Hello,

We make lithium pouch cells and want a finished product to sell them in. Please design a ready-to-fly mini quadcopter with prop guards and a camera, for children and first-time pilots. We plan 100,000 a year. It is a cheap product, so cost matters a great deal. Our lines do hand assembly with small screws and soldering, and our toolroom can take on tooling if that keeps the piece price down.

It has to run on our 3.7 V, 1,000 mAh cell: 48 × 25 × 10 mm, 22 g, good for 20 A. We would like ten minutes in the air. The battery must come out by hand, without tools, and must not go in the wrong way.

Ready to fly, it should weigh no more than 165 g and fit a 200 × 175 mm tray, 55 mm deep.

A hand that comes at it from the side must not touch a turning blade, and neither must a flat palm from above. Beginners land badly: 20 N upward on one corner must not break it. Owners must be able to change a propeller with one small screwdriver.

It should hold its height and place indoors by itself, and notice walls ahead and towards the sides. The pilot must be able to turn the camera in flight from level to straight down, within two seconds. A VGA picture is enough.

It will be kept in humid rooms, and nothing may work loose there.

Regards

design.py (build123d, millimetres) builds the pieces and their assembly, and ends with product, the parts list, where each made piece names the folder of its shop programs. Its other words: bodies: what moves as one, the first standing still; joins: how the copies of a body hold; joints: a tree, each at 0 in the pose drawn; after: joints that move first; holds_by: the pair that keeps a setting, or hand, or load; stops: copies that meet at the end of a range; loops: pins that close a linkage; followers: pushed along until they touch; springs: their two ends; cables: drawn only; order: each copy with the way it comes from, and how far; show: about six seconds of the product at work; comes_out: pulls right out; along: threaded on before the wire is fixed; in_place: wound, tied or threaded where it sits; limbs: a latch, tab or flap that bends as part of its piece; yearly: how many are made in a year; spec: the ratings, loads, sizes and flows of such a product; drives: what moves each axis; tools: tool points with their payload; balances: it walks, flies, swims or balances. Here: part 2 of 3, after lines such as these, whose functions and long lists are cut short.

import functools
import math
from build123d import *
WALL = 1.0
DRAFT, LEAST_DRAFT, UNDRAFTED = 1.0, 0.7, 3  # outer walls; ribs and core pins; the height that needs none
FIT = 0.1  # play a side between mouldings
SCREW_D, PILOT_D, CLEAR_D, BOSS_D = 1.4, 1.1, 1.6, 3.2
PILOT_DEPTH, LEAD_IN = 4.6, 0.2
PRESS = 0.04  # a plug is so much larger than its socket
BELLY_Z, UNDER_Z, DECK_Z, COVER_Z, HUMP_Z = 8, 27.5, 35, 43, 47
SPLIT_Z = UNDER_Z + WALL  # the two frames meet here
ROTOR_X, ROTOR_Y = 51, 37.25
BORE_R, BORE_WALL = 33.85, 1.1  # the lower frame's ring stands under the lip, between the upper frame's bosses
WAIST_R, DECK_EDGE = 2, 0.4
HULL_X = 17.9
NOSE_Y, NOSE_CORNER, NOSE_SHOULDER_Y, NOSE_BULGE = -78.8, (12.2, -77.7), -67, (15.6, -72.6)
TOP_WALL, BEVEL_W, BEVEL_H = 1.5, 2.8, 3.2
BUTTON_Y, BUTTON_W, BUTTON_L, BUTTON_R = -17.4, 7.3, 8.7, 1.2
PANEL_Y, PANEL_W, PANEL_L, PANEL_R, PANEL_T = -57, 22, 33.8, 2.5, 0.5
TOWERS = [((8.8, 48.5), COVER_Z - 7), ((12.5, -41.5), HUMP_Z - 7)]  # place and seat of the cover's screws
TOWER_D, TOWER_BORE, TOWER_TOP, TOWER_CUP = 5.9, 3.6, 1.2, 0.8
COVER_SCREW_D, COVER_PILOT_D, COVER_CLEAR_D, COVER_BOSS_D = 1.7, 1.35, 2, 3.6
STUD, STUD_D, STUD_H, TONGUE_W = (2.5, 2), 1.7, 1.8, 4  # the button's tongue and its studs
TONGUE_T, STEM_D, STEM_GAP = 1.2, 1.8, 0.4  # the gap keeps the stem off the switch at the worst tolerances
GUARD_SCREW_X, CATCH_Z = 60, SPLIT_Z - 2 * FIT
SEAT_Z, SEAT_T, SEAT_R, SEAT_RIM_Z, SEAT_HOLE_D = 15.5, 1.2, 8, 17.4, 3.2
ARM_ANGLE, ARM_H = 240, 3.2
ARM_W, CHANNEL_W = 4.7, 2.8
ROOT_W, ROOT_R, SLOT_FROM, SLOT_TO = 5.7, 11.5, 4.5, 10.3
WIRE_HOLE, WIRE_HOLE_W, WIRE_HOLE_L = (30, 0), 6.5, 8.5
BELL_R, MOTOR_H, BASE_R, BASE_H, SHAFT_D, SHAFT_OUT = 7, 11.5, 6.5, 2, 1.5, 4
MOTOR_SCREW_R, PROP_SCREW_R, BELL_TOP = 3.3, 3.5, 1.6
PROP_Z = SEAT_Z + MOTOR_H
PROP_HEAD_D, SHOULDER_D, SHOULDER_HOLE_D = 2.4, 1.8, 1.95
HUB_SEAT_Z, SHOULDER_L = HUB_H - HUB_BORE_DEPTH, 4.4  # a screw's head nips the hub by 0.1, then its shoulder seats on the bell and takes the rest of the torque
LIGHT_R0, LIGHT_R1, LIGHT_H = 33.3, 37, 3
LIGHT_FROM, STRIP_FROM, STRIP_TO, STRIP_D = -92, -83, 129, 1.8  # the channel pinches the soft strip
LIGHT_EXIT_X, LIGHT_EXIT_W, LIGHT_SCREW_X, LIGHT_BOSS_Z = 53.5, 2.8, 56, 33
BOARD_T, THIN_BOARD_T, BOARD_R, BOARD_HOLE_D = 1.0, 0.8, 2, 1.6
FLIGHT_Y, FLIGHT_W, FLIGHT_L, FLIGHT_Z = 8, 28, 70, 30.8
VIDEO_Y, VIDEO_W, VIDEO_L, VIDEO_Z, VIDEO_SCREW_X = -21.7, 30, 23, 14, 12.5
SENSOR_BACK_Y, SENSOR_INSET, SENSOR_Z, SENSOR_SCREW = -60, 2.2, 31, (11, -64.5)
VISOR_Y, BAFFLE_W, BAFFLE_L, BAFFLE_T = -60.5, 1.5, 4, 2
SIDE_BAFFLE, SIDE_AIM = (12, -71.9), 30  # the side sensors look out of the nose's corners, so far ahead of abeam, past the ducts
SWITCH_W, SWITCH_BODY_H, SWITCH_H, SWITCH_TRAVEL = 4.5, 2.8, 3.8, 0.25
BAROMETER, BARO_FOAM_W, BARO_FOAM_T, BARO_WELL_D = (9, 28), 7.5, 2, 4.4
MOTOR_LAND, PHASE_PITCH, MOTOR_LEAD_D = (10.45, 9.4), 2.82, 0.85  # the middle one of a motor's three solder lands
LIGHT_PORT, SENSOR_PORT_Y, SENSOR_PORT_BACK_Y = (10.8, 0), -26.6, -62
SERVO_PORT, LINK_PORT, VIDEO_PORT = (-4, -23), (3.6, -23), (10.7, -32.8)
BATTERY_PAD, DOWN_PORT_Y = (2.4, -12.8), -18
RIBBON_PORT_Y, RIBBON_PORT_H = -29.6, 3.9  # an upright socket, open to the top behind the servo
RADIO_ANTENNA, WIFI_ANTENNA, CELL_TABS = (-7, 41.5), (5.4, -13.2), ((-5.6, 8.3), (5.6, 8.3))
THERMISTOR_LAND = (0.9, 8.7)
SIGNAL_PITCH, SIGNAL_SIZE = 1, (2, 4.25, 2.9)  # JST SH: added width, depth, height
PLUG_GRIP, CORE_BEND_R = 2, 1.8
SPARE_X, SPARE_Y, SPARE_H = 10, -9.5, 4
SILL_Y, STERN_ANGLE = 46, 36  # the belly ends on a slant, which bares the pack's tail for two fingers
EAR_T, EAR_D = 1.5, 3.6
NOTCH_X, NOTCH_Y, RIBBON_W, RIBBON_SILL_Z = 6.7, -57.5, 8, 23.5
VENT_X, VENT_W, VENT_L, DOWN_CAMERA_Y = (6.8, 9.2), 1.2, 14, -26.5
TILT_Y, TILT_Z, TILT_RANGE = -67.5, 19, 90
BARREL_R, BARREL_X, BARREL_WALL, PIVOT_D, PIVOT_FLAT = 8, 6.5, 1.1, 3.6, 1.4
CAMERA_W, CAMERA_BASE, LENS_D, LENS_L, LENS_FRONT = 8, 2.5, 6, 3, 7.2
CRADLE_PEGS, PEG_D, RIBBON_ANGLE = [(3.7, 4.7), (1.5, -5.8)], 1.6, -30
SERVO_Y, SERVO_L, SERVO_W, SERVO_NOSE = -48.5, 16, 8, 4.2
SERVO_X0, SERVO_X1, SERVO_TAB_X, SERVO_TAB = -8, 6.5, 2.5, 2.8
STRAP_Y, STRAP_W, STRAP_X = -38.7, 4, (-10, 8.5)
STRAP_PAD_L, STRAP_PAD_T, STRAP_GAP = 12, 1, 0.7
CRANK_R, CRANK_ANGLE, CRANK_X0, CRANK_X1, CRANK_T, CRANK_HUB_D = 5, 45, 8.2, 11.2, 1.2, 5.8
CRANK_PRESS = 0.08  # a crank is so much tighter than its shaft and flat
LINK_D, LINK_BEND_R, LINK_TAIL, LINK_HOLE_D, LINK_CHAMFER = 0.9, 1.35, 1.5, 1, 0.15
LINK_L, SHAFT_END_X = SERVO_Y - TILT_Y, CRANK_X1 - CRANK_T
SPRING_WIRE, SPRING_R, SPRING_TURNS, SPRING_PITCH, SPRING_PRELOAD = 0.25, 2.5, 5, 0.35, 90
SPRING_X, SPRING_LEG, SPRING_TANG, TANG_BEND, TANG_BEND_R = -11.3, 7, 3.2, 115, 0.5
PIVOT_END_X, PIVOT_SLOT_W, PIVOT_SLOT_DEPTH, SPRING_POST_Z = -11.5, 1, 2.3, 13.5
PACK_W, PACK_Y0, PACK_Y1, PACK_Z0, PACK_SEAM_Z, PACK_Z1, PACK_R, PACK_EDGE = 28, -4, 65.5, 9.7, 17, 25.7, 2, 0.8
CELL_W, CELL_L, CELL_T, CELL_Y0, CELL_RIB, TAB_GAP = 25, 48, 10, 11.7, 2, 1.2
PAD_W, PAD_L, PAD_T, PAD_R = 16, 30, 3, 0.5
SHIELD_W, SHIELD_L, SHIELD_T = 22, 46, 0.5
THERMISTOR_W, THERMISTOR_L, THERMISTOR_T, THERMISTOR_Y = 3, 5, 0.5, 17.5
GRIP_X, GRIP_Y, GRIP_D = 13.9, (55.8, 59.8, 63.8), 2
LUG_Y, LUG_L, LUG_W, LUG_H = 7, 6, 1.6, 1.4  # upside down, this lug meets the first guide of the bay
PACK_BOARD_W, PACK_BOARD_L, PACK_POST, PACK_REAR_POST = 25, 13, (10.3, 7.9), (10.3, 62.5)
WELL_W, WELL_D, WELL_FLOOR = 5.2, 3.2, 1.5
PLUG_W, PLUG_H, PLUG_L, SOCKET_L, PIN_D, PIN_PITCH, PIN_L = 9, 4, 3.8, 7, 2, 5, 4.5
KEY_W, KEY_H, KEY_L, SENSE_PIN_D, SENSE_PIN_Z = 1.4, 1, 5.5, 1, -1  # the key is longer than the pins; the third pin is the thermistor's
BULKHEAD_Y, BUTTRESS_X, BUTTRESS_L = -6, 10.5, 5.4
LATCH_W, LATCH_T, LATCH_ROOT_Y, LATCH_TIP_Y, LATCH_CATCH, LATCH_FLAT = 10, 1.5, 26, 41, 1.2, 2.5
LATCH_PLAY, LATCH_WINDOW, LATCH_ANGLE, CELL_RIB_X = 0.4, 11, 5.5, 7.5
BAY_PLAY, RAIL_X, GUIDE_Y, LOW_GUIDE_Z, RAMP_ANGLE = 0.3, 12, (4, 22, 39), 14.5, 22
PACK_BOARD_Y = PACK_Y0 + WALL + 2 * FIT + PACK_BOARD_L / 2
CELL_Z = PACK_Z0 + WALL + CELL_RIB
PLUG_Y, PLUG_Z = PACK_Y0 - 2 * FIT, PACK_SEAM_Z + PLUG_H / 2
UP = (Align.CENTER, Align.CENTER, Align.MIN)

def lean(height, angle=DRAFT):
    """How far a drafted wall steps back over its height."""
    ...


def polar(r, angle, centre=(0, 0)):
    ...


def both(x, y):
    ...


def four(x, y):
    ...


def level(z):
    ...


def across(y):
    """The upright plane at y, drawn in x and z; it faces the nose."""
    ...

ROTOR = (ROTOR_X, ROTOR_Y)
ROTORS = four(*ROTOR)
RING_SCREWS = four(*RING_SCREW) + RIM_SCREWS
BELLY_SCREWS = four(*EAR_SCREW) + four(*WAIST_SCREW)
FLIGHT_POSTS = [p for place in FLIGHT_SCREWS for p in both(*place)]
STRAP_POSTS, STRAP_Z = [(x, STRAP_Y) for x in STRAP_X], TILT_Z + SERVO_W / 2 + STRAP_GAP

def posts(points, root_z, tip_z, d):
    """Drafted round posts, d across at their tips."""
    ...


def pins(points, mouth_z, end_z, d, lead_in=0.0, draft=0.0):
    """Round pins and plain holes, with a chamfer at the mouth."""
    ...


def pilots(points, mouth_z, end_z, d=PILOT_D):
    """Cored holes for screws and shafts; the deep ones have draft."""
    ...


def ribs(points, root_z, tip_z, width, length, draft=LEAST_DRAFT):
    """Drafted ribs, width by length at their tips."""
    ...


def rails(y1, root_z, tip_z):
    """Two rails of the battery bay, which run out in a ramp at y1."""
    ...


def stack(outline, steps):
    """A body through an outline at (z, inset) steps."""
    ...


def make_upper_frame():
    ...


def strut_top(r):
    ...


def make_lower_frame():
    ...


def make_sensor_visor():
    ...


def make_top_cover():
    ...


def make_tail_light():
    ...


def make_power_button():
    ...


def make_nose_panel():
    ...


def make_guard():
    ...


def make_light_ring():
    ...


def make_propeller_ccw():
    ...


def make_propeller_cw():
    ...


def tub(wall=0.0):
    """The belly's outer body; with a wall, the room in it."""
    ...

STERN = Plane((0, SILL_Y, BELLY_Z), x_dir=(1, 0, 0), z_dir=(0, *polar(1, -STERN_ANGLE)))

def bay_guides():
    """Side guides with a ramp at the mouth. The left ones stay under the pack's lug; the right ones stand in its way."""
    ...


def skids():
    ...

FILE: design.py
@functools.cache
def make_belly_cover():
    floor, servo_z = BELLY_Z + WALL, TILT_Z - SERVO_W / 2
    servo_mid = SERVO_Y - SERVO_NOSE + SERVO_L / 2
    collar_z = VIDEO_Z - CAMERA_BASE - 4 * FIT
    with BuildPart() as belly:
        add(tub())
        with BuildSketch(level(UNDER_Z)):
            for x, y in BELLY_SCREWS:
                with Locations(((x + math.copysign(HULL_X - WALL, x)) / 2, y)):
                    SlotCenterToCenter(abs(x) - HULL_X + WALL, EAR_D)
        extrude(amount=-EAR_T)
        add(tub(WALL), mode=Mode.SUBTRACT)
        add(pins(BELLY_SCREWS, UNDER_Z, UNDER_Z - EAR_T, CLEAR_D), mode=Mode.SUBTRACT)
        # battery bay: side guides, the bulkhead under the plug, two buttresses that stop the pack, floor rails and latch window
        with BuildPart():
            add(bay_guides())
            add(ribs([(0, BULKHEAD_Y)], floor, PACK_SEAM_Z - 2 * FIT, 2 * HULL_X, WALL))
            add(ribs(both(BUTTRESS_X, PACK_Y0 - BUTTRESS_L / 2), floor, PACK_SEAM_Z - 2 * FIT, 1.2 * WALL, BUTTRESS_L))
            add(tub(WALL / 2), mode=Mode.INTERSECT)
        add(rails(SILL_Y + WALL / 2, floor, PACK_Z0 - FIT))
        split(bisect_by=STERN, keep=Keep.BOTTOM)
        add(skids())
        with BuildSketch(level(floor)):
            with Locations((0, LATCH_TIP_Y + LATCH_PLAY)):
                RectangleRounded(LATCH_WINDOW, LATCH_WINDOW, WALL, align=(Align.CENTER, Align.MAX))
            with Locations(*both(*TOWERS[1][0])):  # a driver reaches the cover's front screws through these
                Circle(TOWER_BORE / 2)
            with Locations(*[p for x in VENT_X for p in both(x, VIDEO_Y)]):
                SlotOverall(VENT_L, VENT_W, rotation=90)
        extrude(amount=-WALL, mode=Mode.SUBTRACT)
        # collar of the lower camera and bosses of the video board
        add(pins([(0, DOWN_CAMERA_Y)], floor, collar_z, LENS_D + 6 * FIT + 2 * WALL))
        add(pins([(0, DOWN_CAMERA_Y)], BELLY_Z, collar_z, LENS_D + 6 * FIT, LEAD_IN, LEAST_DRAFT), mode=Mode.SUBTRACT)
        add(posts(both(VIDEO_SCREW_X, VIDEO_Y), floor, VIDEO_Z, BOSS_D))
        add(pilots(both(VIDEO_SCREW_X, VIDEO_Y), VIDEO_Z, VIDEO_Z - PILOT_DEPTH), mode=Mode.SUBTRACT)
        # servo pocket, with a slot for its tabs, and strap bosses
        with BuildPart():
            add(ribs([(x, servo_mid) for x in (SERVO_X0 + 2 * WALL, SERVO_TAB_X - WALL / 2 - 2 * FIT, SERVO_TAB_X + 1.5 * WALL + 2 * FIT)], floor, TILT_Z, WALL, SERVO_L + 4 * WALL))
            add(ribs([(0, servo_mid)], TILT_Z, servo_z, 2 * SERVO_L, SERVO_L + 2 * FIT), mode=Mode.SUBTRACT)
        add(posts(STRAP_POSTS, floor, STRAP_Z, BOSS_D))
        add(pilots(STRAP_POSTS, STRAP_Z, STRAP_Z - PILOT_DEPTH), mode=Mode.SUBTRACT)
        # the tilt spring's leg bears on a post, and a wall keeps its coils on the pivot
        keeper_x, post_y = PIVOT_END_X - WALL / 2 - 3 * FIT, TILT_Y + SPRING_R + SPRING_WIRE / 2 + WALL / 2
        with BuildPart():
            add(ribs([(keeper_x, TILT_Y)], floor, TILT_Z + SPRING_R, 0.9 * WALL, 2 * (post_y - TILT_Y + WALL)))
            add(ribs([((keeper_x - NOTCH_X - WALL / 2) / 2, post_y)], floor, SPRING_POST_Z, -keeper_x - NOTCH_X - WALL / 2, WALL - FIT / 2))
            add(tub(WALL / 2), mode=Mode.INTERSECT)
        add(saddles(), mode=Mode.SUBTRACT)
    return belly.part


def saddles():
    """The slots for the camera's pivots, and the sill that its ribbon crosses."""
    half = PIVOT_D / 2 + FIT
    with BuildPart() as part:
        with BuildSketch(Plane.YZ), Locations((TILT_Y, TILT_Z)):
            Circle(half)
            Polygon((-half, 0), (half, 0), (half + lean(UNDER_Z - TILT_Z), UNDER_Z - TILT_Z), (-half - lean(UNDER_Z - TILT_Z), UNDER_Z - TILT_Z), align=None)
        extrude(amount=NOTCH_X + 2 * WALL, both=True)
        add(ribs([(0, NOTCH_Y)], UNDER_Z, RIBBON_SILL_Z, RIBBON_W, 4 * WALL, 3 * DRAFT))
    return part.part


# ---------------------------------------------------------------- Camera cradle and linkage, about the tilt axis
def side_plane(x):
    return Plane.YZ.offset(x)


def keyed(play=0.0):
    """A shaft's section, with the flat that faces away from the crank's arm."""
    with BuildSketch() as section:
        Circle(PIVOT_D / 2 + play)
        with Locations(Rotation(0, 0, CRANK_ANGLE)), Locations((-PIVOT_FLAT - play, 0)):
            Rectangle(PIVOT_D, PIVOT_D, align=(Align.MAX, Align.CENTER), mode=Mode.SUBTRACT)
    return section.sketch


def with_crank_seat(shaft):
    """Adds the flatted end and the screw hole to a shaft that ends just short of the crank."""
    with BuildPart() as part:
        add(shaft)
        with BuildSketch(side_plane(SHAFT_END_X)):
            add(keyed())
        extrude(amount=CRANK_X0 - 2 * FIT - SHAFT_END_X)
        chamfer(part.edges().group_by(Axis.X)[-1], LEAD_IN)
        with Locations(Plane.YZ.location):
            add(pilots([(0, 0)], SHAFT_END_X, BARREL_X), mode=Mode.SUBTRACT)
    return part.part


def cradle_room():
    with BuildPart() as room, Locations(Plane.YZ.location):
        add(posts([(0, 0)], 0, BARREL_X - BARREL_WALL, 2 * (BARREL_R - BARREL_WALL - lean(BARREL_X - BARREL_WALL))))
    return room.part


def cradle_openings():
    """The lens opening and the ribbon's slot."""
    with BuildPart() as part:
        with BuildSketch(across(LENS_L + CAMERA_BASE / 2 - LENS_FRONT)):
            Circle(LENS_D / 2 + FIT)
        extrude(amount=BARREL_R - WALL)
        with BuildSketch(Plane.YZ), Locations(Location(polar(BARREL_R, RIBBON_ANGLE), RIBBON_ANGLE)):
            Rectangle(3 * WALL, 1.4 * WALL)
        extrude(amount=(RIBBON_W - WALL) / 2)
    return part.part


@functools.cache
def cradle_shell(pivot_end):
    """A half barrel on the +x side, with its pocket for the camera module."""
    base_y = LENS_L + CAMERA_BASE / 2 - LENS_FRONT
    with BuildPart() as half:
        with Locations(Plane.YZ.location):
            Cone(BARREL_R, BARREL_R - lean(BARREL_X), BARREL_X, align=UP)
        chamfer(half.edges().group_by(Axis.X)[-1], DECK_EDGE)
        add(cradle_room(), mode=Mode.SUBTRACT)
        with BuildSketch(side_plane(BARREL_X - BARREL_WALL)), Locations((base_y, 0)):
            Rectangle(CAMERA_BASE + 2.5 * WALL, CAMERA_W + 2.5 * WALL)
        extrude(amount=-3 * WALL)
        with BuildSketch(Plane.YZ), Locations((base_y, 0)):
            Rectangle(CAMERA_BASE + 2 * FIT, CAMERA_W + 2 * FIT)
        extrude(amount=CAMERA_W / 2 + FIT, mode=Mode.SUBTRACT)
        # the ribbon leaves through a notch in the pocket's back wall
        with BuildSketch(Plane.YZ), Locations((base_y + CAMERA_BASE, 0)):
            Rectangle(CAMERA_BASE + WALL, CAMERA_W - 3 * WALL)
        extrude(amount=RIBBON_W / 2 - 2 * FIT, mode=Mode.SUBTRACT)
        with Locations(Plane.YZ.location):
            add(posts(CRADLE_PEGS, BARREL_X - BARREL_WALL, 0, BOSS_D + 2 * FIT))
        add(cradle_openings(), mode=Mode.SUBTRACT)
        with BuildSketch(side_plane(BARREL_X)):
            Circle(PIVOT_D / 2)
        extrude(amount=pivot_end - BARREL_X)
    return half.part


def make_cradle_left():
    with BuildPart() as half:
        add(with_crank_seat(cradle_shell(CRANK_X0 - 2 * FIT)))
        with BuildSketch(Plane.YZ), Locations(*CRADLE_PEGS):
            Circle(PEG_D / 2)
        extrude(amount=3 * WALL, mode=Mode.SUBTRACT)
    return half.part


def make_cradle_right():
    with BuildPart() as half:
        mirror(cradle_shell(-PIVOT_END_X), about=Plane.YZ)
        chamfer(half.edges().group_by(Axis.X)[0], LEAD_IN)
        # the slot for the spring's tang
        with BuildSketch(side_plane(PIVOT_END_X)):
            Rectangle(PIVOT_SLOT_W, 2 * PIVOT_D, rotation=TANG_BEND)
        extrude(amount=PIVOT_SLOT_DEPTH, mode=Mode.SUBTRACT)
        with BuildSketch(Plane.YZ), Locations(*CRADLE_PEGS):
            Circle(PEG_D / 2 - FIT)
        extrude(amount=2.5 * WALL)
        chamfer(half.edges().group_by(Axis.X)[-1], LEAD_IN)
    return half.part


CRANK_PIN = polar(CRANK_R, CRANK_ANGLE)


def make_crank():
    with BuildPart() as crank:
        with BuildSketch(side_plane(CRANK_X0)):
            Circle(CRANK_HUB_D / 2)
        extrude(amount=CRANK_X1 - CRANK_X0)
        with BuildSketch(side_plane(CRANK_X1)), Locations(Location(polar(CRANK_R / 2, CRANK_ANGLE), CRANK_ANGLE)):
            SlotCenterToCenter(CRANK_R, BOSS_D)
        extrude(amount=-CRANK_T)
        with BuildSketch(side_plane(CRANK_X0)):
            add(keyed(-CRANK_PRESS / 2))
        extrude(amount=SHAFT_END_X - CRANK_X0, mode=Mode.SUBTRACT)
        with Locations(Plane.YZ.location):
            add(pins([(0, 0)], SHAFT_END_X, CRANK_X1, CLEAR_D), mode=Mode.SUBTRACT)
            for mouth_x in (SHAFT_END_X, CRANK_X1):  # the chamfers let the link's bends pass
                add(pins([CRANK_PIN], mouth_x, CRANK_X1 - CRANK_T / 2, LINK_HOLE_D, LINK_CHAMFER), mode=Mode.SUBTRACT)
    return crank.part


LINK_STEP = CRANK_T + 2 * LINK_BEND_R


def make_tilt_link():
    """A push rod with a Z bend at each end; the origin is in the middle of the front eye."""
    x, tail = LINK_STEP / 2, LINK_BEND_R + LINK_TAIL
    with BuildPart() as link:
        with BuildLine() as path:
            FilletPolyline((-x, -tail), (-x, 0), (x, 0), (x, LINK_L), (-x, LINK_L), (-x, LINK_L + tail), radius=LINK_BEND_R)
        with BuildSketch(across(-tail)), Locations((-x, 0)):
            Circle(LINK_D / 2)
        sweep(path=path.line)
    return link.part


def make_tilt_spring():
    """A leg, five coils and a tang across them, as fitted; the origin is in the first coil's plane, and the coils run along x."""
    with BuildPart() as spring:
        with BuildLine() as path:
            add(Plane.YZ * Helix(SPRING_PITCH, SPRING_TURNS * SPRING_PITCH, SPRING_R, mode=Mode.PRIVATE))
        start, end = (Plane(path.line @ k, x_dir=(0, -1, 0), z_dir=path.line % k) for k in (0, 1))
        with BuildSketch(start):
            Circle(SPRING_WIRE / 2)
        sweep(path=path.line, is_frenet=True)
        with BuildSketch(start):
            Circle(SPRING_WIRE / 2)
        extrude(amount=-SPRING_LEG)
        bend = Axis(end.origin + end.x_dir * TANG_BEND_R, end.y_dir)
        with BuildSketch(end) as wire:
            Circle(SPRING_WIRE / 2)
        revolve(axis=bend, revolution_arc=TANG_BEND)
        extrude(wire.sketch.face().rotate(bend, TANG_BEND), SPRING_TANG)
    return spring.part


def make_servo_strap():
    with BuildPart() as strap:
        with BuildSketch():
            with Locations((sum(STRAP_X) / 2, STRAP_Y)):
                SlotCenterToCenter(STRAP_X[1] - STRAP_X[0], STRAP_W)
            with Locations(*STRAP_POSTS):
                Circle(CLEAR_D / 2, mode=Mode.SUBTRACT)
        extrude(amount=WALL)
    return strap.part


# ---------------------------------------------------------------- Battery pack
def pack_outline(inset=0.0):
    with BuildSketch() as outline, Locations((0, (PACK_Y0 + PACK_Y1) / 2)):
        RectangleRounded(PACK_W - 2 * inset, PACK_Y1 - PACK_Y0 - 2 * inset, PACK_R - inset)
    return outline.sketch


def pack_room(outer_z, wall=WALL):
    inner_z = outer_z + math.copysign(wall, PACK_SEAM_Z - outer_z)
    return stack(pack_outline, [(PACK_SEAM_Z, wall), (inner_z, wall + lean(inner_z - PACK_SEAM_Z))])


def pack_shell(outer_z):
    knee_z = outer_z + math.copysign(PACK_EDGE, PACK_SEAM_Z - outer_z)
    step = lean(knee_z - PACK_SEAM_Z)
    with BuildPart() as shell:
        add(stack(pack_outline, [(PACK_SEAM_Z, 0), (knee_z, step), (outer_z, step + PACK_EDGE)]))
        add(posts([p for y in GRIP_Y for p in both(GRIP_X, y)], PACK_SEAM_Z, knee_z, GRIP_D - 2 * step))  # finger grips
        add(pack_room(outer_z), mode=Mode.SUBTRACT)
    return shell.part


PACK_POSTS = both(*PACK_POST) + both(*PACK_REAR_POST)
CELL_STOPS = CELL_Y0 - WALL / 2 - 2 * FIT, CELL_Y0 + CELL_L + WALL / 2 + 2 * FIT


@functools.cache
def make_battery_tray():
    floor, barb_z = PACK_Z0 + WALL, BELLY_Z + WALL - LATCH_CATCH
    barb_y = LATCH_TIP_Y - LATCH_FLAT
    with BuildPart() as tray:
        add(pack_shell(PACK_Z0))
        add(ribs([(PACK_W / 2 + LUG_W / 2 - WALL / 4, LUG_Y)], PACK_SEAM_Z, PACK_SEAM_Z - LUG_H, LUG_W + WALL / 2, LUG_L))
        # latch: a tongue cut free in the floor; the finger presses on the barb itself
        with BuildSketch(level(PACK_Z0)), Locations((0, LATCH_ROOT_Y)):
            Rectangle(LATCH_W + 2 * WALL, LATCH_TIP_Y - LATCH_ROOT_Y + WALL, align=(Align.CENTER, Align.MIN))
            Rectangle(LATCH_W, LATCH_TIP_Y - LATCH_ROOT_Y, align=(Align.CENTER, Align.MIN), mode=Mode.SUBTRACT)
        extrude(amount=WALL, mode=Mode.SUBTRACT)
        with BuildSketch(level(floor)), Locations((0, LATCH_TIP_Y)):
            Rectangle(LATCH_W, LATCH_TIP_Y - LATCH_ROOT_Y + 8 * WALL, align=(Align.CENTER, Align.MAX))
        extrude(amount=-LATCH_T)
        with BuildSketch(Plane.YZ):
            ramp = (floor - LATCH_T - barb_z) / math.tan(math.radians(RAMP_ANGLE))
            Polygon((barb_y - ramp, floor - LATCH_T), (barb_y, barb_z), (LATCH_TIP_Y, barb_z), (LATCH_TIP_Y, floor - LATCH_T), align=None)
        extrude(amount=LATCH_W / 2 - WALL, both=True)
        # ribs under the cell; the short ones make the tongue's root stiff
        rib_top, root_y = CELL_Z - SHIELD_T, (CELL_STOPS[0] + LATCH_ROOT_Y) / 2
        add(ribs(both(CELL_RIB_X, CELL_Y0 + CELL_L / 2), floor, rib_top, 0.9 * WALL, CELL_STOPS[1] - CELL_STOPS[0]))
        add(ribs(both(LATCH_W / 4, root_y - WALL / 4), floor, rib_top, 0.9 * WALL, LATCH_ROOT_Y - CELL_STOPS[0] - WALL / 2))
        add(ribs([(0, LATCH_ROOT_Y - WALL / 2 - FIT)], floor, rib_top, 2 * CELL_RIB_X, 0.9 * WALL))
        # walls ahead of and behind the cell, and screw posts; the front two carry the board
        with BuildPart():
            add(ribs([(0, y) for y in CELL_STOPS], floor, PACK_SEAM_Z - 2 * FIT, PACK_W, 0.9 * WALL))
            add(pack_room(PACK_Z0, WALL / 2), mode=Mode.INTERSECT)
        for place, top in ((PACK_POST, PACK_SEAM_Z - BOARD_T), (PACK_REAR_POST, PACK_SEAM_Z)):
            add(posts(both(*place), floor, top, BOSS_D))
            add(pilots(both(*place), top, floor), mode=Mode.SUBTRACT)
        # a tab that locates the lid between its rear wells
        add(ribs([(0, PACK_Y1 - 1.5 * WALL - FIT)], floor, PACK_SEAM_Z + 1.5 * WALL, 2 * PACK_REAR_POST[0] - WELL_W - 4 * FIT, 0.9 * WALL))
        add(ribs([(0, PACK_Y1 - WALL)], floor, PACK_SEAM_Z, 2 * PACK_REAR_POST[0] - WELL_W - 6 * FIT, 0.9 * WALL))
    return tray.part


def pack_port():
    """The notch in the lid's front wall for the socket."""
    return ribs([(0, PACK_Y0)], PACK_SEAM_Z, PACK_SEAM_Z + PLUG_H + 2 * FIT, PLUG_W + 4 * FIT, 3 * WALL, DRAFT)


def screw_wells(grow=0.0):
    """The bores in which the lid's four screws are sunk."""
    return posts(PACK_POSTS, PACK_Z1, PACK_SEAM_Z + WELL_FLOOR - grow, WELL_D + 2 * grow)


@functools.cache
def make_battery_lid():
    ceiling = PACK_Z1 - WALL
    with BuildPart() as lid:
        add(pack_shell(PACK_Z1))
        # screw wells, and the walls that stop the cell; its tabs pass under the front one
        with BuildPart():
            add(ribs(PACK_POSTS, ceiling, PACK_SEAM_Z, WELL_W, WELL_W))
            add(ribs([(0, y) for y in CELL_STOPS], ceiling, PACK_SEAM_Z + TAB_GAP, PACK_W, 0.9 * WALL))
            add(pack_room(PACK_Z1, WALL / 2), mode=Mode.INTERSECT)
        add(screw_wells(), mode=Mode.SUBTRACT)
        add(pins(PACK_POSTS, PACK_SEAM_Z, PACK_SEAM_Z + WELL_FLOOR, CLEAR_D), mode=Mode.SUBTRACT)
        add(ribs([(0, CELL_STOPS[0])], PACK_SEAM_Z, CELL_Z + CELL_T + WALL, THERMISTOR_W, 2 * WALL), mode=Mode.SUBTRACT)  # for the thermistor's leads
        add(pack_port(), mode=Mode.SUBTRACT)
    return lid.part


def pad(width, length, thickness):
    with BuildPart() as part:
        with BuildSketch():
            RectangleRounded(width, length, PAD_R)
        extrude(amount=thickness)
    return part.part


def make_cell_pad():
    return pad(PAD_W, PAD_L, PAD_T)


def make_cell_shield():
    """A film that closes the latch's slots and keeps its tongue off the pouch."""
    return pad(SHIELD_W, SHIELD_L, SHIELD_T)


def make_servo_pad():
    return pad(STRAP_PAD_L, STRAP_W, STRAP_PAD_T)


def make_sensor_baffle():
    """Keeps a lamp's reflection in the visor out of its eye."""
    return pad(BAFFLE_L, BAFFLE_W, BAFFLE_T)


def make_barometer_collar():
    with BuildPart() as collar:
        add(make_barometer_foam())
        Cylinder(BARO_WELL_D / 2, BARO_FOAM_T, align=UP, mode=Mode.SUBTRACT)
    return collar.part


def make_barometer_foam():
    return pad(BARO_FOAM_W, BARO_FOAM_W, BARO_FOAM_T)


# ---------------------------------------------------------------- Bare boards
def board(y, width, length, holes, thickness=BOARD_T):
    with BuildPart() as part:
        with BuildSketch():
            with Locations((0, y)):
                RectangleRounded(width, length, BOARD_R / 2)
            with Locations(*holes):
                Circle(BOARD_HOLE_D / 2, mode=Mode.SUBTRACT)
        extrude(amount=thickness)
    return part.part


def make_flight_board():
    return board(FLIGHT_Y, FLIGHT_W, FLIGHT_L, FLIGHT_POSTS)


def make_video_board():
    return board(VIDEO_Y, VIDEO_W, VIDEO_L, both(VIDEO_SCREW_X, VIDEO_Y))


def make_pack_board():
    return board(PACK_BOARD_Y, PACK_BOARD_W, PACK_BOARD_L, both(*PACK_POST))


SENSOR_HALF = [(HULL_X - SENSOR_INSET, SENSOR_BACK_Y), (HULL_X - SENSOR_INSET, NOSE_SHOULDER_Y), (NOSE_CORNER[0] - WALL, NOSE_CORNER[1] + SENSOR_INSET)]
SENSOR_OUTLINE = SENSOR_HALF[::-1] + [(-x, y) for x, y in SENSOR_HALF]


def make_sensor_board():
    with BuildPart() as part:
        with BuildSketch():
            Polygon(*SENSOR_OUTLINE, align=None)
            with Locations(*both(*SENSOR_SCREW)):
                Circle(BOARD_HOLE_D / 2, mode=Mode.SUBTRACT)
        extrude(amount=THIN_BOARD_T)
    return part.part


# ---------------------------------------------------------------- Bought parts
STATOR_R, STATOR_Z0, STATOR_Z1, STATOR_SLOTS, MAGNET_R, BELL_Z = 5.5, 4, 8, 9, 5.7, 2.6
MOTOR_HOLES = [polar(MOTOR_SCREW_R, 60 + 120 * k) for k in range(3)]


def make_motor_stator():
    """Base, bearing tube and nine wound teeth; the leads leave toward +x."""
    with BuildPart() as stator:
        Cylinder(BASE_R, BASE_H, align=UP)
        Cylinder(2.2, STATOR_Z1 + 1, align=UP)
        with BuildSketch(level(STATOR_Z0)):
            Circle(STATOR_R)
            Circle(STATOR_R - 0.5, mode=Mode.SUBTRACT)
            with PolarLocations(STATOR_R, STATOR_SLOTS, 180 / STATOR_SLOTS):
                Rectangle(2, 0.7, mode=Mode.SUBTRACT)
        extrude(amount=STATOR_Z1 - STATOR_Z0)
        with BuildPart(mode=Mode.PRIVATE) as coil:
            with BuildSketch(side_plane(2)), Locations((0, (STATOR_Z0 + STATOR_Z1) / 2)):
                SlotOverall(STATOR_Z1 - STATOR_Z0 + 2, 1.3, rotation=90)
            with BuildSketch(side_plane(STATOR_R - 0.4)), Locations((0, (STATOR_Z0 + STATOR_Z1) / 2)):
                SlotOverall(STATOR_Z1 - STATOR_Z0 + 2.6, 2.4, rotation=90)
            loft(ruled=True)
        with PolarLocations(0, STATOR_SLOTS):
            add(coil.part)
        with Locations((BASE_R, 0, 0.4)):
            Box(3, CHANNEL_W - 2 * FIT, 1.4, align=UP)
        add(pins([(0, 0)], 0, MOTOR_H, SHAFT_D + FIT / 2), mode=Mode.SUBTRACT)
        add(pins(MOTOR_HOLES, 0, BASE_H, SCREW_D), mode=Mode.SUBTRACT)
    return stator.part


def make_motor_bell():
    """Windowed bell with its magnets, shaft and clip."""
    with BuildPart() as bell:
        with Locations((0, 0, BELL_Z)):
            Cylinder(BELL_R, MOTOR_H - BELL_Z, align=UP)
        chamfer(bell.edges().group_by(Axis.Z)[-1], 0.3)
        add(pins([(0, 0)], BELL_Z, MOTOR_H - BELL_TOP, 2 * MAGNET_R), mode=Mode.SUBTRACT)
        with BuildSketch(level(MOTOR_H)) as windows:
            Circle(MAGNET_R - FIT)
            Rectangle(2 * BELL_R, 3, mode=Mode.SUBTRACT)
            Rectangle(2, 2 * BELL_R, mode=Mode.SUBTRACT)
            fillet(windows.vertices(), 0.7)
        extrude(amount=-BELL_TOP, mode=Mode.SUBTRACT)
        add(pins(both(PROP_SCREW_R, 0), MOTOR_H, MOTOR_H - BELL_TOP, SCREW_D), mode=Mode.SUBTRACT)
        add(pins([(0, 0)], -0.8, MOTOR_H + SHAFT_OUT, SHAFT_D))
        add(pins([(0, 0)], -0.4, -FIT / 2, 2.6))
        add(pins([(0, 0)], STATOR_Z1 + 1 + FIT / 2, MOTOR_H - BELL_TOP, 3))
    return bell.part


def make_servo_case():
    """The output's axis is x."""
    mid = SERVO_L / 2 - SERVO_NOSE
    with BuildPart() as case:
        with BuildSketch(side_plane(SERVO_X0)), Locations((mid, 0)):
            RectangleRounded(SERVO_L, SERVO_W, 0.5)
        extrude(amount=SERVO_X1 - SERVO_X0)
        with BuildSketch(side_plane(SERVO_TAB_X)), Locations((mid, 0)):
            RectangleRounded(SERVO_L + 2 * SERVO_TAB, SERVO_W, 0.5)
            with GridLocations(SERVO_L + SERVO_TAB, 0, 2, 1):
                Circle(CLEAR_D / 2, mode=Mode.SUBTRACT)
        extrude(amount=WALL)
        with BuildSketch(side_plane(SERVO_X1)):
            Circle(SERVO_W / 2 - 0.5)
        extrude(amount=CRANK_X0 - SERVO_X1 - 3 * FIT)
        with BuildSketch(side_plane(SERVO_TAB_X)):
            Circle((PIVOT_D + FIT / 2) / 2)
        extrude(amount=CRANK_X0, mode=Mode.SUBTRACT)
    return case.part


def make_servo_output():
    with BuildPart() as output:
        with BuildSketch(side_plane(SERVO_TAB_X + FIT / 2)):
            Circle(PIVOT_D / 2)
        extrude(amount=CRANK_X0 - SERVO_TAB_X - 2.5 * FIT)
    return with_crank_seat(output.part)


def make_camera_module():
    """The lens looks along -z from the origin."""
    with BuildPart() as module:
        Cylinder(LENS_D / 2, LENS_L, align=UP)
        Cone(LENS_D / 2 - 0.8, 0.8, 0.6, align=UP, mode=Mode.SUBTRACT)
        with Locations((0, 0, LENS_L)):
            Box(CAMERA_W, CAMERA_W, CAMERA_BASE, align=UP)
    return module.part


def make_cell():
    with BuildPart() as cell:
        Box(CELL_W, CELL_L, CELL_T, align=(Align.CENTER, Align.MIN, Align.MIN))
        fillet(cell.edges().filter_by(Axis.Y), 1.5)
    return cell.part


def make_thermistor():
    return pad(THERMISTOR_W, THERMISTOR_L, THERMISTOR_T)


def contacts(play=0.0):
    """Plus, minus and the thermistor's contact, seen along the pins."""
    with BuildSketch(across(0)) as section:
        with Locations(*both(PIN_PITCH / 2, 0)):
            Circle(PIN_D / 2 + play)
        with Locations((0, SENSE_PIN_Z)):
            Circle(SENSE_PIN_D / 2 + play)
    return section.sketch


def make_pack_socket():
    """The mating face is at the origin."""
    with BuildPart() as socket:
        Box(PLUG_W, SOCKET_L, PLUG_H, align=(Align.CENTER, Align.MIN, Align.CENTER))
        extrude(contacts(PRESS / 2), amount=-PIN_L - WALL / 2, mode=Mode.SUBTRACT)
        with Locations((0, 0, PLUG_H / 2)):
            Box(KEY_W + 2 * FIT, KEY_L + WALL / 2, KEY_H + FIT, align=(Align.CENTER, Align.MIN, Align.MAX), mode=Mode.SUBTRACT)
    return socket.part


def make_battery_plug():
    """Two flanges straddle the frame's fork and the belly's bulkhead; a key ahead and a rib between them let it fit one way up."""
    fork = BULKHEAD_Y - PLUG_Y
    with BuildPart() as plug:
        Box(PLUG_W, PLUG_L, PLUG_H, align=(Align.CENTER, Align.MAX, Align.CENTER))
        with Locations(*[(0, fork + side * (WALL + 2 * FIT), 0) for side in (1, -1)]):
            Box(PLUG_W + 2 * WALL, WALL, PLUG_H + 2 * WALL)
        extrude(contacts(), amount=-PIN_L)
        chamfer(plug.edges().group_by(Axis.Y)[-1], 0.3)
        with Locations((0, 0, PLUG_H / 2)):
            Box(KEY_W, KEY_L, KEY_H, align=(Align.CENTER, Align.MIN, Align.MAX))
        chamfer(plug.edges().group_by(Axis.Y)[-1], 0.3)
        with Locations((0, fork, PLUG_H / 2)):
            Box(KEY_W, 2 * WALL, WALL, align=UP)
    return plug.part


def make_switch_case():
    with BuildPart() as case:
        Box(SWITCH_W, SWITCH_W, SWITCH_BODY_H, align=UP)
        add(pins([(0, 0)], SWITCH_BODY_H, WALL - SWITCH_TRAVEL, SWITCH_W / 2 + FIT / 2), mode=Mode.SUBTRACT)
    return case.part


def make_switch_plunger():
    with BuildPart() as plunger:
        add(pins([(0, 0)], WALL, SWITCH_H, SWITCH_W / 2))
    return plunger.part


def lead_socket(ways, pitch, size):
    """A keyed board socket; its mouth is at the origin and faces -y."""
    more, depth, height = size
    with BuildPart() as socket:
        Box(ways * pitch + more, depth, height, align=(Align.CENTER, Align.MIN, Align.MIN))
        add(lead_plug(ways, pitch, size, 0), mode=Mode.SUBTRACT)
    return socket.part


def lead_plug(ways, pitch, size, oversize=PRESS):
    more, depth, height = size
    with BuildPart() as plug:
        Box(ways * pitch + more / 2 + 0.6 * WALL, PLUG_GRIP, height - FIT, align=(Align.CENTER, Align.MAX, Align.MIN))
        with BuildSketch(across(0)), Locations((0, height / 2)):
            Trapezoid(ways * pitch + more / 2 + oversize, 0.6 * height, 70)
        extrude(amount=-0.7 * depth)
    return plug.part


def make_light_strip():
    with BuildPart() as strip:
        with BuildSketch(Plane.XZ), Locations(((LIGHT_R0 + LIGHT_R1) / 2, 0)):
            Circle(STRIP_D / 2)
        revolve(axis=Axis.Z, revolution_arc=STRIP_TO - STRIP_FROM)
    return strip.part


def screw(d, length, head_d, head_h, point=0.0):
    """A cross-recessed pan head screw; the origin is under its head."""
    with BuildPart() as part:
        with BuildSketch(Plane.XZ):
            tip = [(d / 2, point - length), (0.15, -length)] if point else [(d / 2, 0.15 - length), (d / 2 - 0.15, -length)]
            Polygon((0, -length), *tip[::-1], (d / 2, 0), (head_d / 2, 0), (head_d / 2, 0.6 * head_h), (0.36 * head_d, head_h), (0, head_h), align=None)
        revolve(axis=Axis.Z)
        with BuildSketch(level(head_h)):
            for turn in (0, 90):
                Rectangle(0.55 * head_d, 0.14 * head_d, rotation=turn)
        extrude(amount=-0.6 * head_h, mode=Mode.SUBTRACT)
    return part.part


def make_propeller_screw():
    with BuildPart() as part:
        add(screw(SCREW_D, PROP_SCREW_L, PROP_HEAD_D, 0.6))
        add(pins([(0, 0)], 0, -SHOULDER_L, SHOULDER_D))
    return part.part


def tapping_screw(d, length):
    return screw(d, length, 1.9 * d, 0.83 * d, 0.8 * d)


# ---------------------------------------------------------------- Assembly
ROTOR_NAMES = ["rear left", "rear right", "front right", "front left"]
LEAD_ANGLES = [ARM_ANGLE, 180 - ARM_ANGLE, 180 + ARM_ANGLE, -ARM_ANGLE]
STRIP_ANGLES = [STRIP_FROM, 180 - STRIP_TO, 180 + STRIP_FROM, -STRIP_TO]
FLIGHT_TOP, VIDEO_TOP, SENSOR_TOP = FLIGHT_Z + BOARD_T, VIDEO_Z + BOARD_T, SENSOR_Z + THIN_BOARD_T
TILT_AXIS, SERVO_AXIS = (0, TILT_Y, TILT_Z), (0, SERVO_Y, TILT_Z)
LINK_EYE = (CRANK_X1 - CRANK_T / 2, TILT_Y + CRANK_PIN[0], TILT_Z + CRANK_PIN[1])
SERVO_EYE = (LINK_EYE[0], LINK_EYE[1] + LINK_L, LINK_EYE[2])
MOTOR_SCREW_L, PROP_SCREW_L, BOARD_SCREW_L, BELLY_SCREW_L, RING_SCREW_L, COVER_SCREW_L = 3, 6, 4, 6, 8, 6


def on_top(x, y, z, facing):
    """The place of a socket that lies on a board, its mouth toward that compass angle."""
    return Location((x, y, z), facing + 90)


def hanging(x, y):
    """The place of a socket under the flight board, mouth down."""
    return Location((x, y + SIGNAL_SIZE[2] / 2, FLIGHT_Z - SIGNAL_SIZE[1]), (90, 0, 0))


SERVO_PORTS = [hanging(*SERVO_PORT)]
FOUR_WAY_PORTS = [*(on_top(x, y, FLIGHT_TOP, 0 if x > 0 else 180) for x, y in both(*LIGHT_PORT)), hanging(*LINK_PORT), on_top(*VIDEO_PORT, VIDEO_TOP, -90)]
SENSOR_PORTS = [on_top(0, SENSOR_PORT_Y, FLIGHT_TOP, -90), on_top(0, SENSOR_PORT_BACK_Y, SENSOR_TOP, 90)]
EYES = {"LEFT": (SIDE_BAFFLE, -SIDE_AIM), "RIGHT": (both(*SIDE_BAFFLE)[1], 180 + SIDE_AIM), "FRONT": ((0, NOSE_Y + WALL + 2 * FIT + BAFFLE_L / 2), -90)}  # baffle and heading
BAFFLES = [Location((*place, SENSOR_TOP), heading) for place, heading in EYES.values()]
SIGNAL_3, SIGNAL_4, SIGNAL_6 = ((ways, SIGNAL_PITCH, SIGNAL_SIZE) for ways in (3, 4, 6))


def upward(x, y, z):
    """The place of a screw that is driven from below."""
    return Location((x, y, z), (180, 0, 0))


if __name__ == "__main__":
    guard, light_ring, strip, crank, camera = make_guard(), make_light_ring(), make_light_strip(), make_crank(), make_camera_module()
    stator, bell, cw, ccw, baffle = make_motor_stator(), make_motor_bell(), make_propeller_cw(), make_propeller_ccw(), make_sensor_baffle()
    motor_screw, prop_screw = screw(SCREW_D, MOTOR_SCREW_L, 2.5, 0.8), make_propeller_screw()
    board_screw, belly_screw, ring_screw = (tapping_screw(SCREW_D, length) for length in (BOARD_SCREW_L, BELLY_SCREW_L, RING_SCREW_L))
    cover_screw = tapping_screw(COVER_SCREW_D, COVER_SCREW_L)
    here, turned = Location(), Rotation(0, 0, 180)
    motor_screws = [upward(*polar(MOTOR_SCREW_R, lead + 60 + 120 * k, rotor), SEAT_Z - SEAT_T) for rotor, lead in zip(ROTORS, LEAD_ANGLES) for k in range(3)]
    prop_screws = [Location((x + side * PROP_SCREW_R, y, PROP_Z + HUB_SEAT_Z)) for x, y in ROTORS for side in (1, -1)]
    board_seats = [(FLIGHT_POSTS, FLIGHT_TOP), (both(*SENSOR_SCREW), SENSOR_TOP), (both(VIDEO_SCREW_X, VIDEO_Y), VIDEO_TOP), (STRAP_POSTS, STRAP_Z + WALL)]
    assembly = Compound(children=[
        here * make_lower_frame(),  # Lower frame-1
        here * make_upper_frame(),  # Upper frame-1

        here * make_top_cover(),  # Top cover-1
        here * make_belly_cover(),  # Belly cover-1
        here * make_sensor_visor(),  # Sensor visor-1
        here * make_tail_light(),  # Tail light-1
        here * make_power_button(),  # Power button-1
        Location((0, PANEL_Y, HUMP_Z - PANEL_T)) * make_nose_panel(),  # Nose panel-1
        *[place * guard for place in (here, turned)],  # Guard
        *[place * light_ring for place in (here, turned)],  # Light ring
        *[Location((x, y, UNDER_Z - LIGHT_H + WALL + STRIP_D / 2), angle) * strip for (x, y), angle in zip(ROTORS, STRIP_ANGLES)],  # Light strip
        *[Location((x, y, SEAT_Z), angle) * stator for (x, y), angle in zip(ROTORS, LEAD_ANGLES)],  # Motor stator
        *[Location((x, y, SEAT_Z)) * bell for x, y in ROTORS],  # Motor bell
        *[Location((x, y, PROP_Z)) * cw for x, y in ROTORS[::2]],  # Propeller CW
        *[Location((x, y, PROP_Z)) * ccw for x, y in ROTORS[1::2]],  # Propeller CCW
        Location((0, 0, FLIGHT_Z)) * make_flight_board(),  # Flight board-1
        Location((0, BUTTON_Y, FLIGHT_TOP)) * make_switch_case(),  # Switch case-1
        Location((0, BUTTON_Y, FLIGHT_TOP)) * make_switch_plunger(),  # Switch plunger-1
        Location((*BAROMETER, FLIGHT_TOP)) * make_barometer_collar(),  # Barometer collar-1
        Location((*BAROMETER, FLIGHT_TOP + BARO_FOAM_T)) * make_barometer_foam(),  # Barometer foam-1
        Location((0, 0, SENSOR_Z)) * make_sensor_board(),  # Sensor board-1
        *[place * baffle for place in BAFFLES],  # Sensor baffle
        Location((0, 0, VIDEO_Z)) * make_video_board(),  # Video board-1
        Location((0, TILT_Y - LENS_FRONT, TILT_Z), (-90, 0, 0)) * camera,  # Camera module-1
        Location((0, DOWN_CAMERA_Y, VIDEO_Z - CAMERA_BASE - LENS_L)) * camera,  # Camera module-2
        Location(TILT_AXIS) * make_cradle_left(),  # Cradle left-1
        Location(TILT_AXIS) * make_cradle_right(),  # Cradle right-1
        *[Location(axis) * crank for axis in (TILT_AXIS, SERVO_AXIS)],  # Crank
        Location(LINK_EYE) * make_tilt_link(),  # Tilt link-1
        Location((SPRING_X, TILT_Y, TILT_Z)) * make_tilt_spring(),  # Tilt spring-1
        Location(SERVO_AXIS) * make_servo_case(),  # Servo case-1
        Location(SERVO_AXIS) * make_servo_output(),  # Servo output-1
        Location((0, 0, STRAP_Z)) * make_servo_strap(),  # Servo strap-1
        Location((sum(STRAP_X) / 2, STRAP_Y, STRAP_Z - STRAP_PAD_T)) * make_servo_pad(),  # Servo pad-1
        Location((0, PLUG_Y, PLUG_Z)) * make_battery_plug(),  # Battery plug-1
        here * make_battery_tray(),  # Battery tray-1
        here * make_battery_lid(),  # Battery lid-1
        Location((0, CELL_Y0, CELL_Z)) * make_cell(),  # Cell-1
        Location((0, THERMISTOR_Y, CELL_Z + CELL_T)) * make_thermistor(),  # Cell thermistor-1
        Location((0, CELL_Y0 + CELL_L / 2, PACK_Z1 - WALL - PAD_T)) * make_cell_pad(),  # Cell pad-1
        Location((0, CELL_Y0 + CELL_L / 2, CELL_Z - SHIELD_T)) * make_cell_shield(),  # Cell shield-1
        Location((0, 0, PACK_SEAM_Z - BOARD_T)) * make_pack_board(),  # Pack board-1
        Location((0, PACK_Y0, PLUG_Z)) * make_pack_socket(),  # Pack socket-1
        *[place * lead_socket(*SIGNAL_3) for place in SERVO_PORTS],  # Servo socket
        *[place * lead_plug(*SIGNAL_3) for place in SERVO_PORTS],  # Servo plug
        *[place * lead_socket(*SIGNAL_4) for place in FOUR_WAY_PORTS],  # Lead socket
        *[place * lead_plug(*SIGNAL_4) for place in FOUR_WAY_PORTS],  # Lead plug
        *[place * lead_socket(*SIGNAL_6) for place in SENSOR_PORTS],  # Sensor socket
        *[place * lead_plug(*SIGNAL_6) for place in SENSOR_PORTS],  # Sensor plug
        *[place * motor_screw for place in motor_screws],  # Motor screw
        *[place * prop_screw for place in prop_screws],  # Propeller screw
        *[Location((x, y, z)) * board_screw for places, z in board_seats for x, y in places],  # Board screw
        *[Location((CRANK_X1, y, TILT_Z), (0, 90, 0)) * board_screw for y in (TILT_Y, SERVO_Y)],  # Crank screw
        *[upward(x, y, seat_z - TOWER_TOP) * cover_screw for place, seat_z in TOWERS for x, y in both(*place)],  # Cover screw
        *[upward(x, y, UNDER_Z - LIGHT_H) * ring_screw for x, y in both(LIGHT_SCREW_X, 0) + RING_SCREWS + both(GUARD_SCREW_X, 0)],  # Ring screw
        *[upward(x, y, UNDER_Z - EAR_T) * belly_screw for x, y in BELLY_SCREWS],  # Belly screw
        *[Location((x, y, PACK_SEAM_Z + WELL_FLOOR)) * belly_screw for x, y in PACK_POSTS],  # Pack screw
    ])


def copies(piece, first, last):
    return [f"{piece}-{k}" for k in range(first, last + 1)]


def made(name, material, finish):
    return {name: {"folder": name.lower().replace(" ", "_"), "material": material, "finish": finish}}


def tapped(places, z0, z1):
    return [{"male": False, "d": SCREW_D, "pitch": 0.3, "from": [x, y, z0], "to": [x, y, z1]} for x, y in places]


def machine_screw(kind, length, finish, shoulder=0):
    return {"bought": f"{kind} cross pan head micro screw with locking patch", "material": "steel", "finish": finish, "threads": [{"male": True, "d": SCREW_D, "pitch": 0.3, "from": [0, 0, -shoulder], "to": [0, 0, -length]}]}


def connector(name, kind, grams):
    return {f"{name} {half}": {"bought": f"{kind} {half}", "material": "PA6", "finish": "#e8e4d8 plastic", "grams": grams} for half in ("socket", "plug")}


BLACK = "#151516 plastic"
MOTOR = "1104 brushless outrunner motor, 8500 KV, 3.7 V, 4.3 A peak, base 3 x M1.4 on 6.6, tinned 26 AWG leads"
SERVO = "2 g micro servo, 3.7 V, 15 mN m, with potentiometer"
SWITCH = "tactile switch 4.5 x 4.5 x 3.8, 2.5 N, sprung dome"
PROPELLERS = ["Propeller CW-1", "Propeller CCW-1", "Propeller CW-2", "Propeller CCW-2"]
SPIN = [-1, 1, -1, 1]
PACK = ["Battery tray-1", "Battery lid-1", "Cell-1", "Cell pad-1", "Cell shield-1", "Cell thermistor-1", "Pack board-1", "Pack socket-1", *copies("Pack screw", 1, 4)]
FLIGHT_SOCKETS = ["Sensor socket-1", *copies("Lead socket", 1, 3), "Servo socket-1"]
ABOVE, BELOW = [0, 0, 1], [0, 0, -1]
TANG_ROOT = polar(TANG_BEND_R, TANG_BEND, (TILT_Y + SPRING_R - TANG_BEND_R, TILT_Z))
SPRING_TIPS = [SPRING_X, TILT_Y + SPRING_R, TILT_Z - SPRING_LEG], [SPRING_X + SPRING_TURNS * SPRING_PITCH, *polar(SPRING_TANG, TANG_BEND + 90, TANG_ROOT)]
BUTTON_ROOT_Y = STUD[1] - TONGUE_W / 2 - WALL
BUTTON_ANGLE = round(math.degrees((STEM_GAP + SWITCH_TRAVEL) / (BUTTON_ROOT_Y - BUTTON_Y)), 2)


def rotors_turn(degrees):
    return {f"{name} rotor": way * degrees for name, way in zip(ROTOR_NAMES, SPIN)}


def cable(d, colour, points, start=None, end=None, moving=0):
    """A lead through its points; the first few may ride on the camera."""
    through = [["camera" if k < moving else "airframe", [round(v, 2) for v in point]] for k, point in enumerate(points)]
    for k, entry in enumerate(through):
        before, after = points[max(k - 1, 0)], points[min(k + 1, len(points) - 1)]
        way = (Vector(points[k]) - Vector(before)).normalized() if k else Vector()
        way += (Vector(after) - Vector(points[k])).normalized() if k < len(points) - 1 else Vector()
        way = Vector(start if k == 0 and start else end if k == len(points) - 1 and end else way)
        entry.append([round(v, 3) for v in way.normalized()])
    return {"d": d, "finish": f"{colour} rubber", "through": through}


def bent_lead(d, colour, corners, radius, body="airframe"):
    """A lead that runs straight between its corners, and rounds each."""
    corners = [Vector(corner) for corner in corners]
    ways = [(b - a).normalized() for a, b in zip(corners, corners[1:])]
    route = [(corners[0], ways[0])]
    for corner, into, out in zip(corners[1:], ways, ways[1:]):
        half = math.radians(into.get_angle(out)) / 2
        back, inward = radius * math.tan(half), radius / math.cos(half) - radius
        route += [(corner - into * back, into), (corner + (out - into).normalized() * inward, (into + out).normalized()), (corner + out * back, out)]
    through = [[body, *([round(v, 3) for v in vector] for vector in entry)] for entry in (*route, (corners[-1], ways[-1]))]
    return {"d": d, "finish": f"{colour} rubber", "through": through}


def cores(colours, corners):
    """Wires of 32 AWG that lie side by side along x."""
    return [bent_lead(0.5, colour, [(x + (k - (len(colours) - 1) / 2) * SIGNAL_PITCH, y, z) for x, y, z in corners], CORE_BEND_R) for k, colour in enumerate(colours)]


def motor_lead(phase, sx, sy):
    """From the stator, under the clips of the broad strut, through the waist to its land on the flight board."""
    def on_arm(r, z):
        return (*polar(0.9 * phase, ARM_ANGLE - 90, polar(r, ARM_ANGLE, ROTOR)), z)

    channel = [on_arm(r, strut_top(r) - ARM_H / 2) for r in (SLOT_TO + WALL, 20, BORE_R - 2 * WALL, BORE_R + 2 * WALL)]
    land = (MOTOR_LAND[0], MOTOR_LAND[1] + phase * PHASE_PITCH, FLIGHT_TOP + MOTOR_LEAD_D / 2 + FIT)
    points = [on_arm(SEAT_R, SEAT_Z + 1.2), *channel, (28, 3.6 + phase, SPLIT_Z + 3), (22, 7 + 1.5 * phase, FLIGHT_TOP + 0.8), (FLIGHT_W / 2, *land[1:]), land]
    return cable(MOTOR_LEAD_D, "black", [(sx * x, sy * y, z) for x, y, z in points], end=(-sx, 0, 0))


def light_lead(pole, sx, sy):
    """From the end of a strip, under the waist and up through the wire hole to its plug."""
    y = 0.3 + 0.55 * pole
    strip_end = polar((LIGHT_R0 + LIGHT_R1) / 2 - 0.55 * pole + 0.3, STRIP_FROM, ROTOR)
    plug = (LIGHT_PORT[0] + PLUG_GRIP, (pole + 0.5) * SIGNAL_PITCH, FLIGHT_TOP + 1.3)
    points = [(*strip_end, UNDER_Z - 1.1), (ROTOR_X + 1.6, y + 1, UNDER_Z - 1), (ROTOR_X - 1, y, UNDER_Z - 0.8), (WIRE_HOLE[0] + 5, y, UNDER_Z - 0.7), (WIRE_HOLE[0], y, SPLIT_Z), (WIRE_HOLE[0] - 7, y, FLIGHT_TOP + 0.6), plug]
    return cable(0.45, ("red", "black")[pole], [(sx * x, sy * y, z) for x, y, z in points], end=(-sx, 0, 0))


def battery_lead(d, colour, side):
    """One quarter turn from the plug up to the flight board: 20 AWG for plus and minus, 30 AWG for the thermistor between them."""
    x, y = side * BATTERY_PAD[0], BATTERY_PAD[1]
    z = PLUG_Z if side else PLUG_Z + SENSE_PIN_Z
    return bent_lead(d, colour, [(x, PLUG_Y - PLUG_L, z), (x, y, z), (x, y, FLIGHT_Z)], PLUG_Y - PLUG_L - y - FIT)


def thermistor_lead(side):
    """Along the cell's back, through the lid's wall and down to the pack board."""
    x, y, z = side * THERMISTOR_LAND[0], THERMISTOR_LAND[1], CELL_Z + CELL_T + THERMISTOR_T / 2
    return bent_lead(0.3, "white", [(x, THERMISTOR_Y - THERMISTOR_L / 2, z), (x, y, z), (x, y, PACK_SEAM_Z)], CORE_BEND_R, "pack")


def spare_loop(x, y):
    """The loop in a lead from the belly, which lets the belly lie aside; it ends in the plug that hangs at x and y."""
    side, plug_z = math.copysign(SPARE_X, x), FLIGHT_Z - SIGNAL_SIZE[1] - PLUG_GRIP
    high, low = plug_z - SPARE_H / 2, plug_z - 1.5 * SPARE_H
    return [(side, y, low), (side, SPARE_Y, low), (side, SPARE_Y, high), (side, SPARE_Y - SPARE_H, high), (x, y + SPARE_H, high), (x, y, high), (x, y, plug_z)]


def step_down(port_y, board_top, way):
    """From a sensor plug down to the frame's plate."""
    y, z = port_y + way * PLUG_GRIP, board_top + SIGNAL_SIZE[2] / 2
    return [(0, y, z), (0, y + way * (CORE_BEND_R + FIT), z), (0, y + way * (CORE_BEND_R + FIT), SPLIT_Z + WALL / 2)]


SERVO_EXIT = (SERVO_PORT[0] - 2, SERVO_Y - SERVO_NOSE + SERVO_L, TILT_Z + 1)
VIDEO_EXIT = (VIDEO_PORT[0], VIDEO_PORT[1] - PLUG_GRIP, VIDEO_TOP + SIGNAL_SIZE[2] / 2)
RIBBON_EXIT = polar(BARREL_R, RIBBON_ANGLE, (TILT_Y, TILT_Z))
QUADRANTS = four(1, 1)
CABLES = [
    *[motor_lead(phase, sx, sy) for sx, sy in QUADRANTS for phase in (-1, 0, 1)],
    *[light_lead(pole, sx, sy) for sx, sy in QUADRANTS for pole in (0, 1)],
    battery_lead(1.4, "red", -1), battery_lead(1.4, "black", 1), battery_lead(0.6, "white", 0), thermistor_lead(1), thermistor_lead(-1),
    # servo, video link and obstacle sensor
    *cores(("orange", "red", "brown"), [SERVO_EXIT, Vector(SERVO_EXIT) + (0, SPARE_H, 0), *spare_loop(*SERVO_PORT)]),
    *cores(("red", "black", "white", "yellow"), [Vector(VIDEO_EXIT) + (0, y, z) for y, z in ((0, 0), (-SPARE_H / 2, 0), (-SPARE_H / 2, SPARE_H), (SPARE_H, SPARE_H))] + spare_loop(*LINK_PORT)),
    *cores(("red", "white", "yellow", "green", "blue", "black"), [*step_down(SENSOR_PORT_BACK_Y, SENSOR_TOP, 1), *step_down(SENSOR_PORT_Y, FLIGHT_TOP, -1)[::-1]]),
    # the front camera's ribbon wraps the barrel, and goes slack as the camera looks down
    cable(0.2, "orange", [(0, TILT_Y - LENS_FRONT + LENS_L + CAMERA_BASE, TILT_Z - 0.5), (0, *RIBBON_EXIT), (0, NOTCH_Y - 0.7, TILT_Z - 2), (0, NOTCH_Y - 0.9, RIBBON_SILL_Z - 0.5), (0, NOTCH_Y + 2, UNDER_Z - 2),
                          (0, STRAP_Y - 3, UNDER_Z - 1.5), (0, STRAP_Y + 4, UNDER_Z - 1.6), (0, RIBBON_PORT_Y, TILT_Z + 3), (0, RIBBON_PORT_Y, VIDEO_TOP + RIBBON_PORT_H)], end=BELOW, moving=2),
    cable(0.2, "orange", [(0, DOWN_CAMERA_Y + CAMERA_W / 2, VIDEO_Z - 0.8), (0, DOWN_PORT_Y, VIDEO_Z - 0.8)]),
    # wire antennas; their free ends are taped to the covers
    cable(0.6, "grey", [(*RADIO_ANTENNA, FLIGHT_TOP), (RADIO_ANTENNA[0], RADIO_ANTENNA[1] - 4, DECK_Z + 3), (RADIO_ANTENNA[0], RADIO_ANTENNA[1] - 28, COVER_Z - TOP_WALL - 0.5)], ABOVE, (0, -1, 0)),
    cable(0.8, "grey", [(*WIFI_ANTENNA, VIDEO_TOP + 2.6), (HULL_X - 5.5, WIFI_ANTENNA[1] - 1.5, VIDEO_TOP + 2.4), (HULL_X - 2.5, WIFI_ANTENNA[1] - 8, TILT_Z), (HULL_X - 1.8, WIFI_ANTENNA[1] - 26, TILT_Z + 5)], (1, 0, 0), (0, -1, 0)),
    # the cell's two tabs
    *[{"d": 0.3, "finish": "aluminium", "through": [["pack", [x, CELL_Y0, PACK_SEAM_Z + 0.4], [0, -1, 0]], ["pack", [x, y, PACK_SEAM_Z + 0.15], [0, -1, 0]]]} for x, y in CELL_TABS],
]

product = {
    "name": "Ducted mini quadcopter with tilting camera",
    "yearly": 100000,
    "pieces": {
        **made("Lower frame", "ABS", BLACK), **made("Upper frame", "ABS", BLACK), **made("Top cover", "ABS", BLACK), **made("Belly cover", "ABS", BLACK),
        **made("Sensor visor", "PC", "#1c0d10 plastic"), **made("Tail light", "SAN", "white plastic"), **made("Power button", "ABS", BLACK),
        **made("Nose panel", "PC", "#030303 plastic"), **made("Guard", "PC-ABS", "#202022 plastic"), **made("Light ring", "PP", "#d8dadc plastic"),
        **made("Propeller CW", "PP", "#252527 plastic"), **made("Propeller CCW", "PP", "#252527 plastic"),
        **made("Cradle left", "ABS", BLACK), **made("Cradle right", "ABS", BLACK), **made("Crank", "acetal (POM)", "white plastic"),
        **made("Tilt link", "stainless steel 304", "stainless steel"), **made("Tilt spring", "stainless spring steel 301", "stainless steel"), **made("Servo strap", "ABS", BLACK),
        **made("Battery tray", "ABS V0", BLACK), **made("Battery lid", "ABS V0", BLACK),
        **made("Cell shield", "PC", BLACK), **made("Servo pad", "foam", "grey foam"), **made("Sensor baffle", "foam", "black foam"),
        **made("Cell pad", "foam", "grey foam"), **made("Barometer collar", "foam", "grey foam"), **made("Barometer foam", "foam", "grey foam"),
        **made("Flight board", "FR4", "green"), **made("Video board", "FR4", "green"), **made("Sensor board", "FR4", "green"), **made("Pack board", "FR4", "green"),
        "Motor stator": {"bought": MOTOR, "material": "steel", "finish": "copper", "grams": 3.1, "threads": tapped(MOTOR_HOLES, 0, BASE_H)},
        "Motor bell": {"bought": MOTOR, "material": "steel", "finish": "aluminium", "grams": 2.6, "threads": tapped(both(PROP_SCREW_R, 0), MOTOR_H, MOTOR_H - BELL_TOP)},
        "Servo case": {"bought": SERVO, "material": "ABS", "finish": "#20409a plastic", "grams": 1.9},
        "Servo output": {"bought": SERVO, "material": "acetal (POM)", "finish": "white plastic", "grams": 0.1},
        "Switch case": {"bought": SWITCH, "material": "PA6", "finish": "stainless steel", "grams": 0.1},
        "Switch plunger": {"bought": SWITCH, "material": "PA6", "finish": "black plastic", "grams": 0.02},
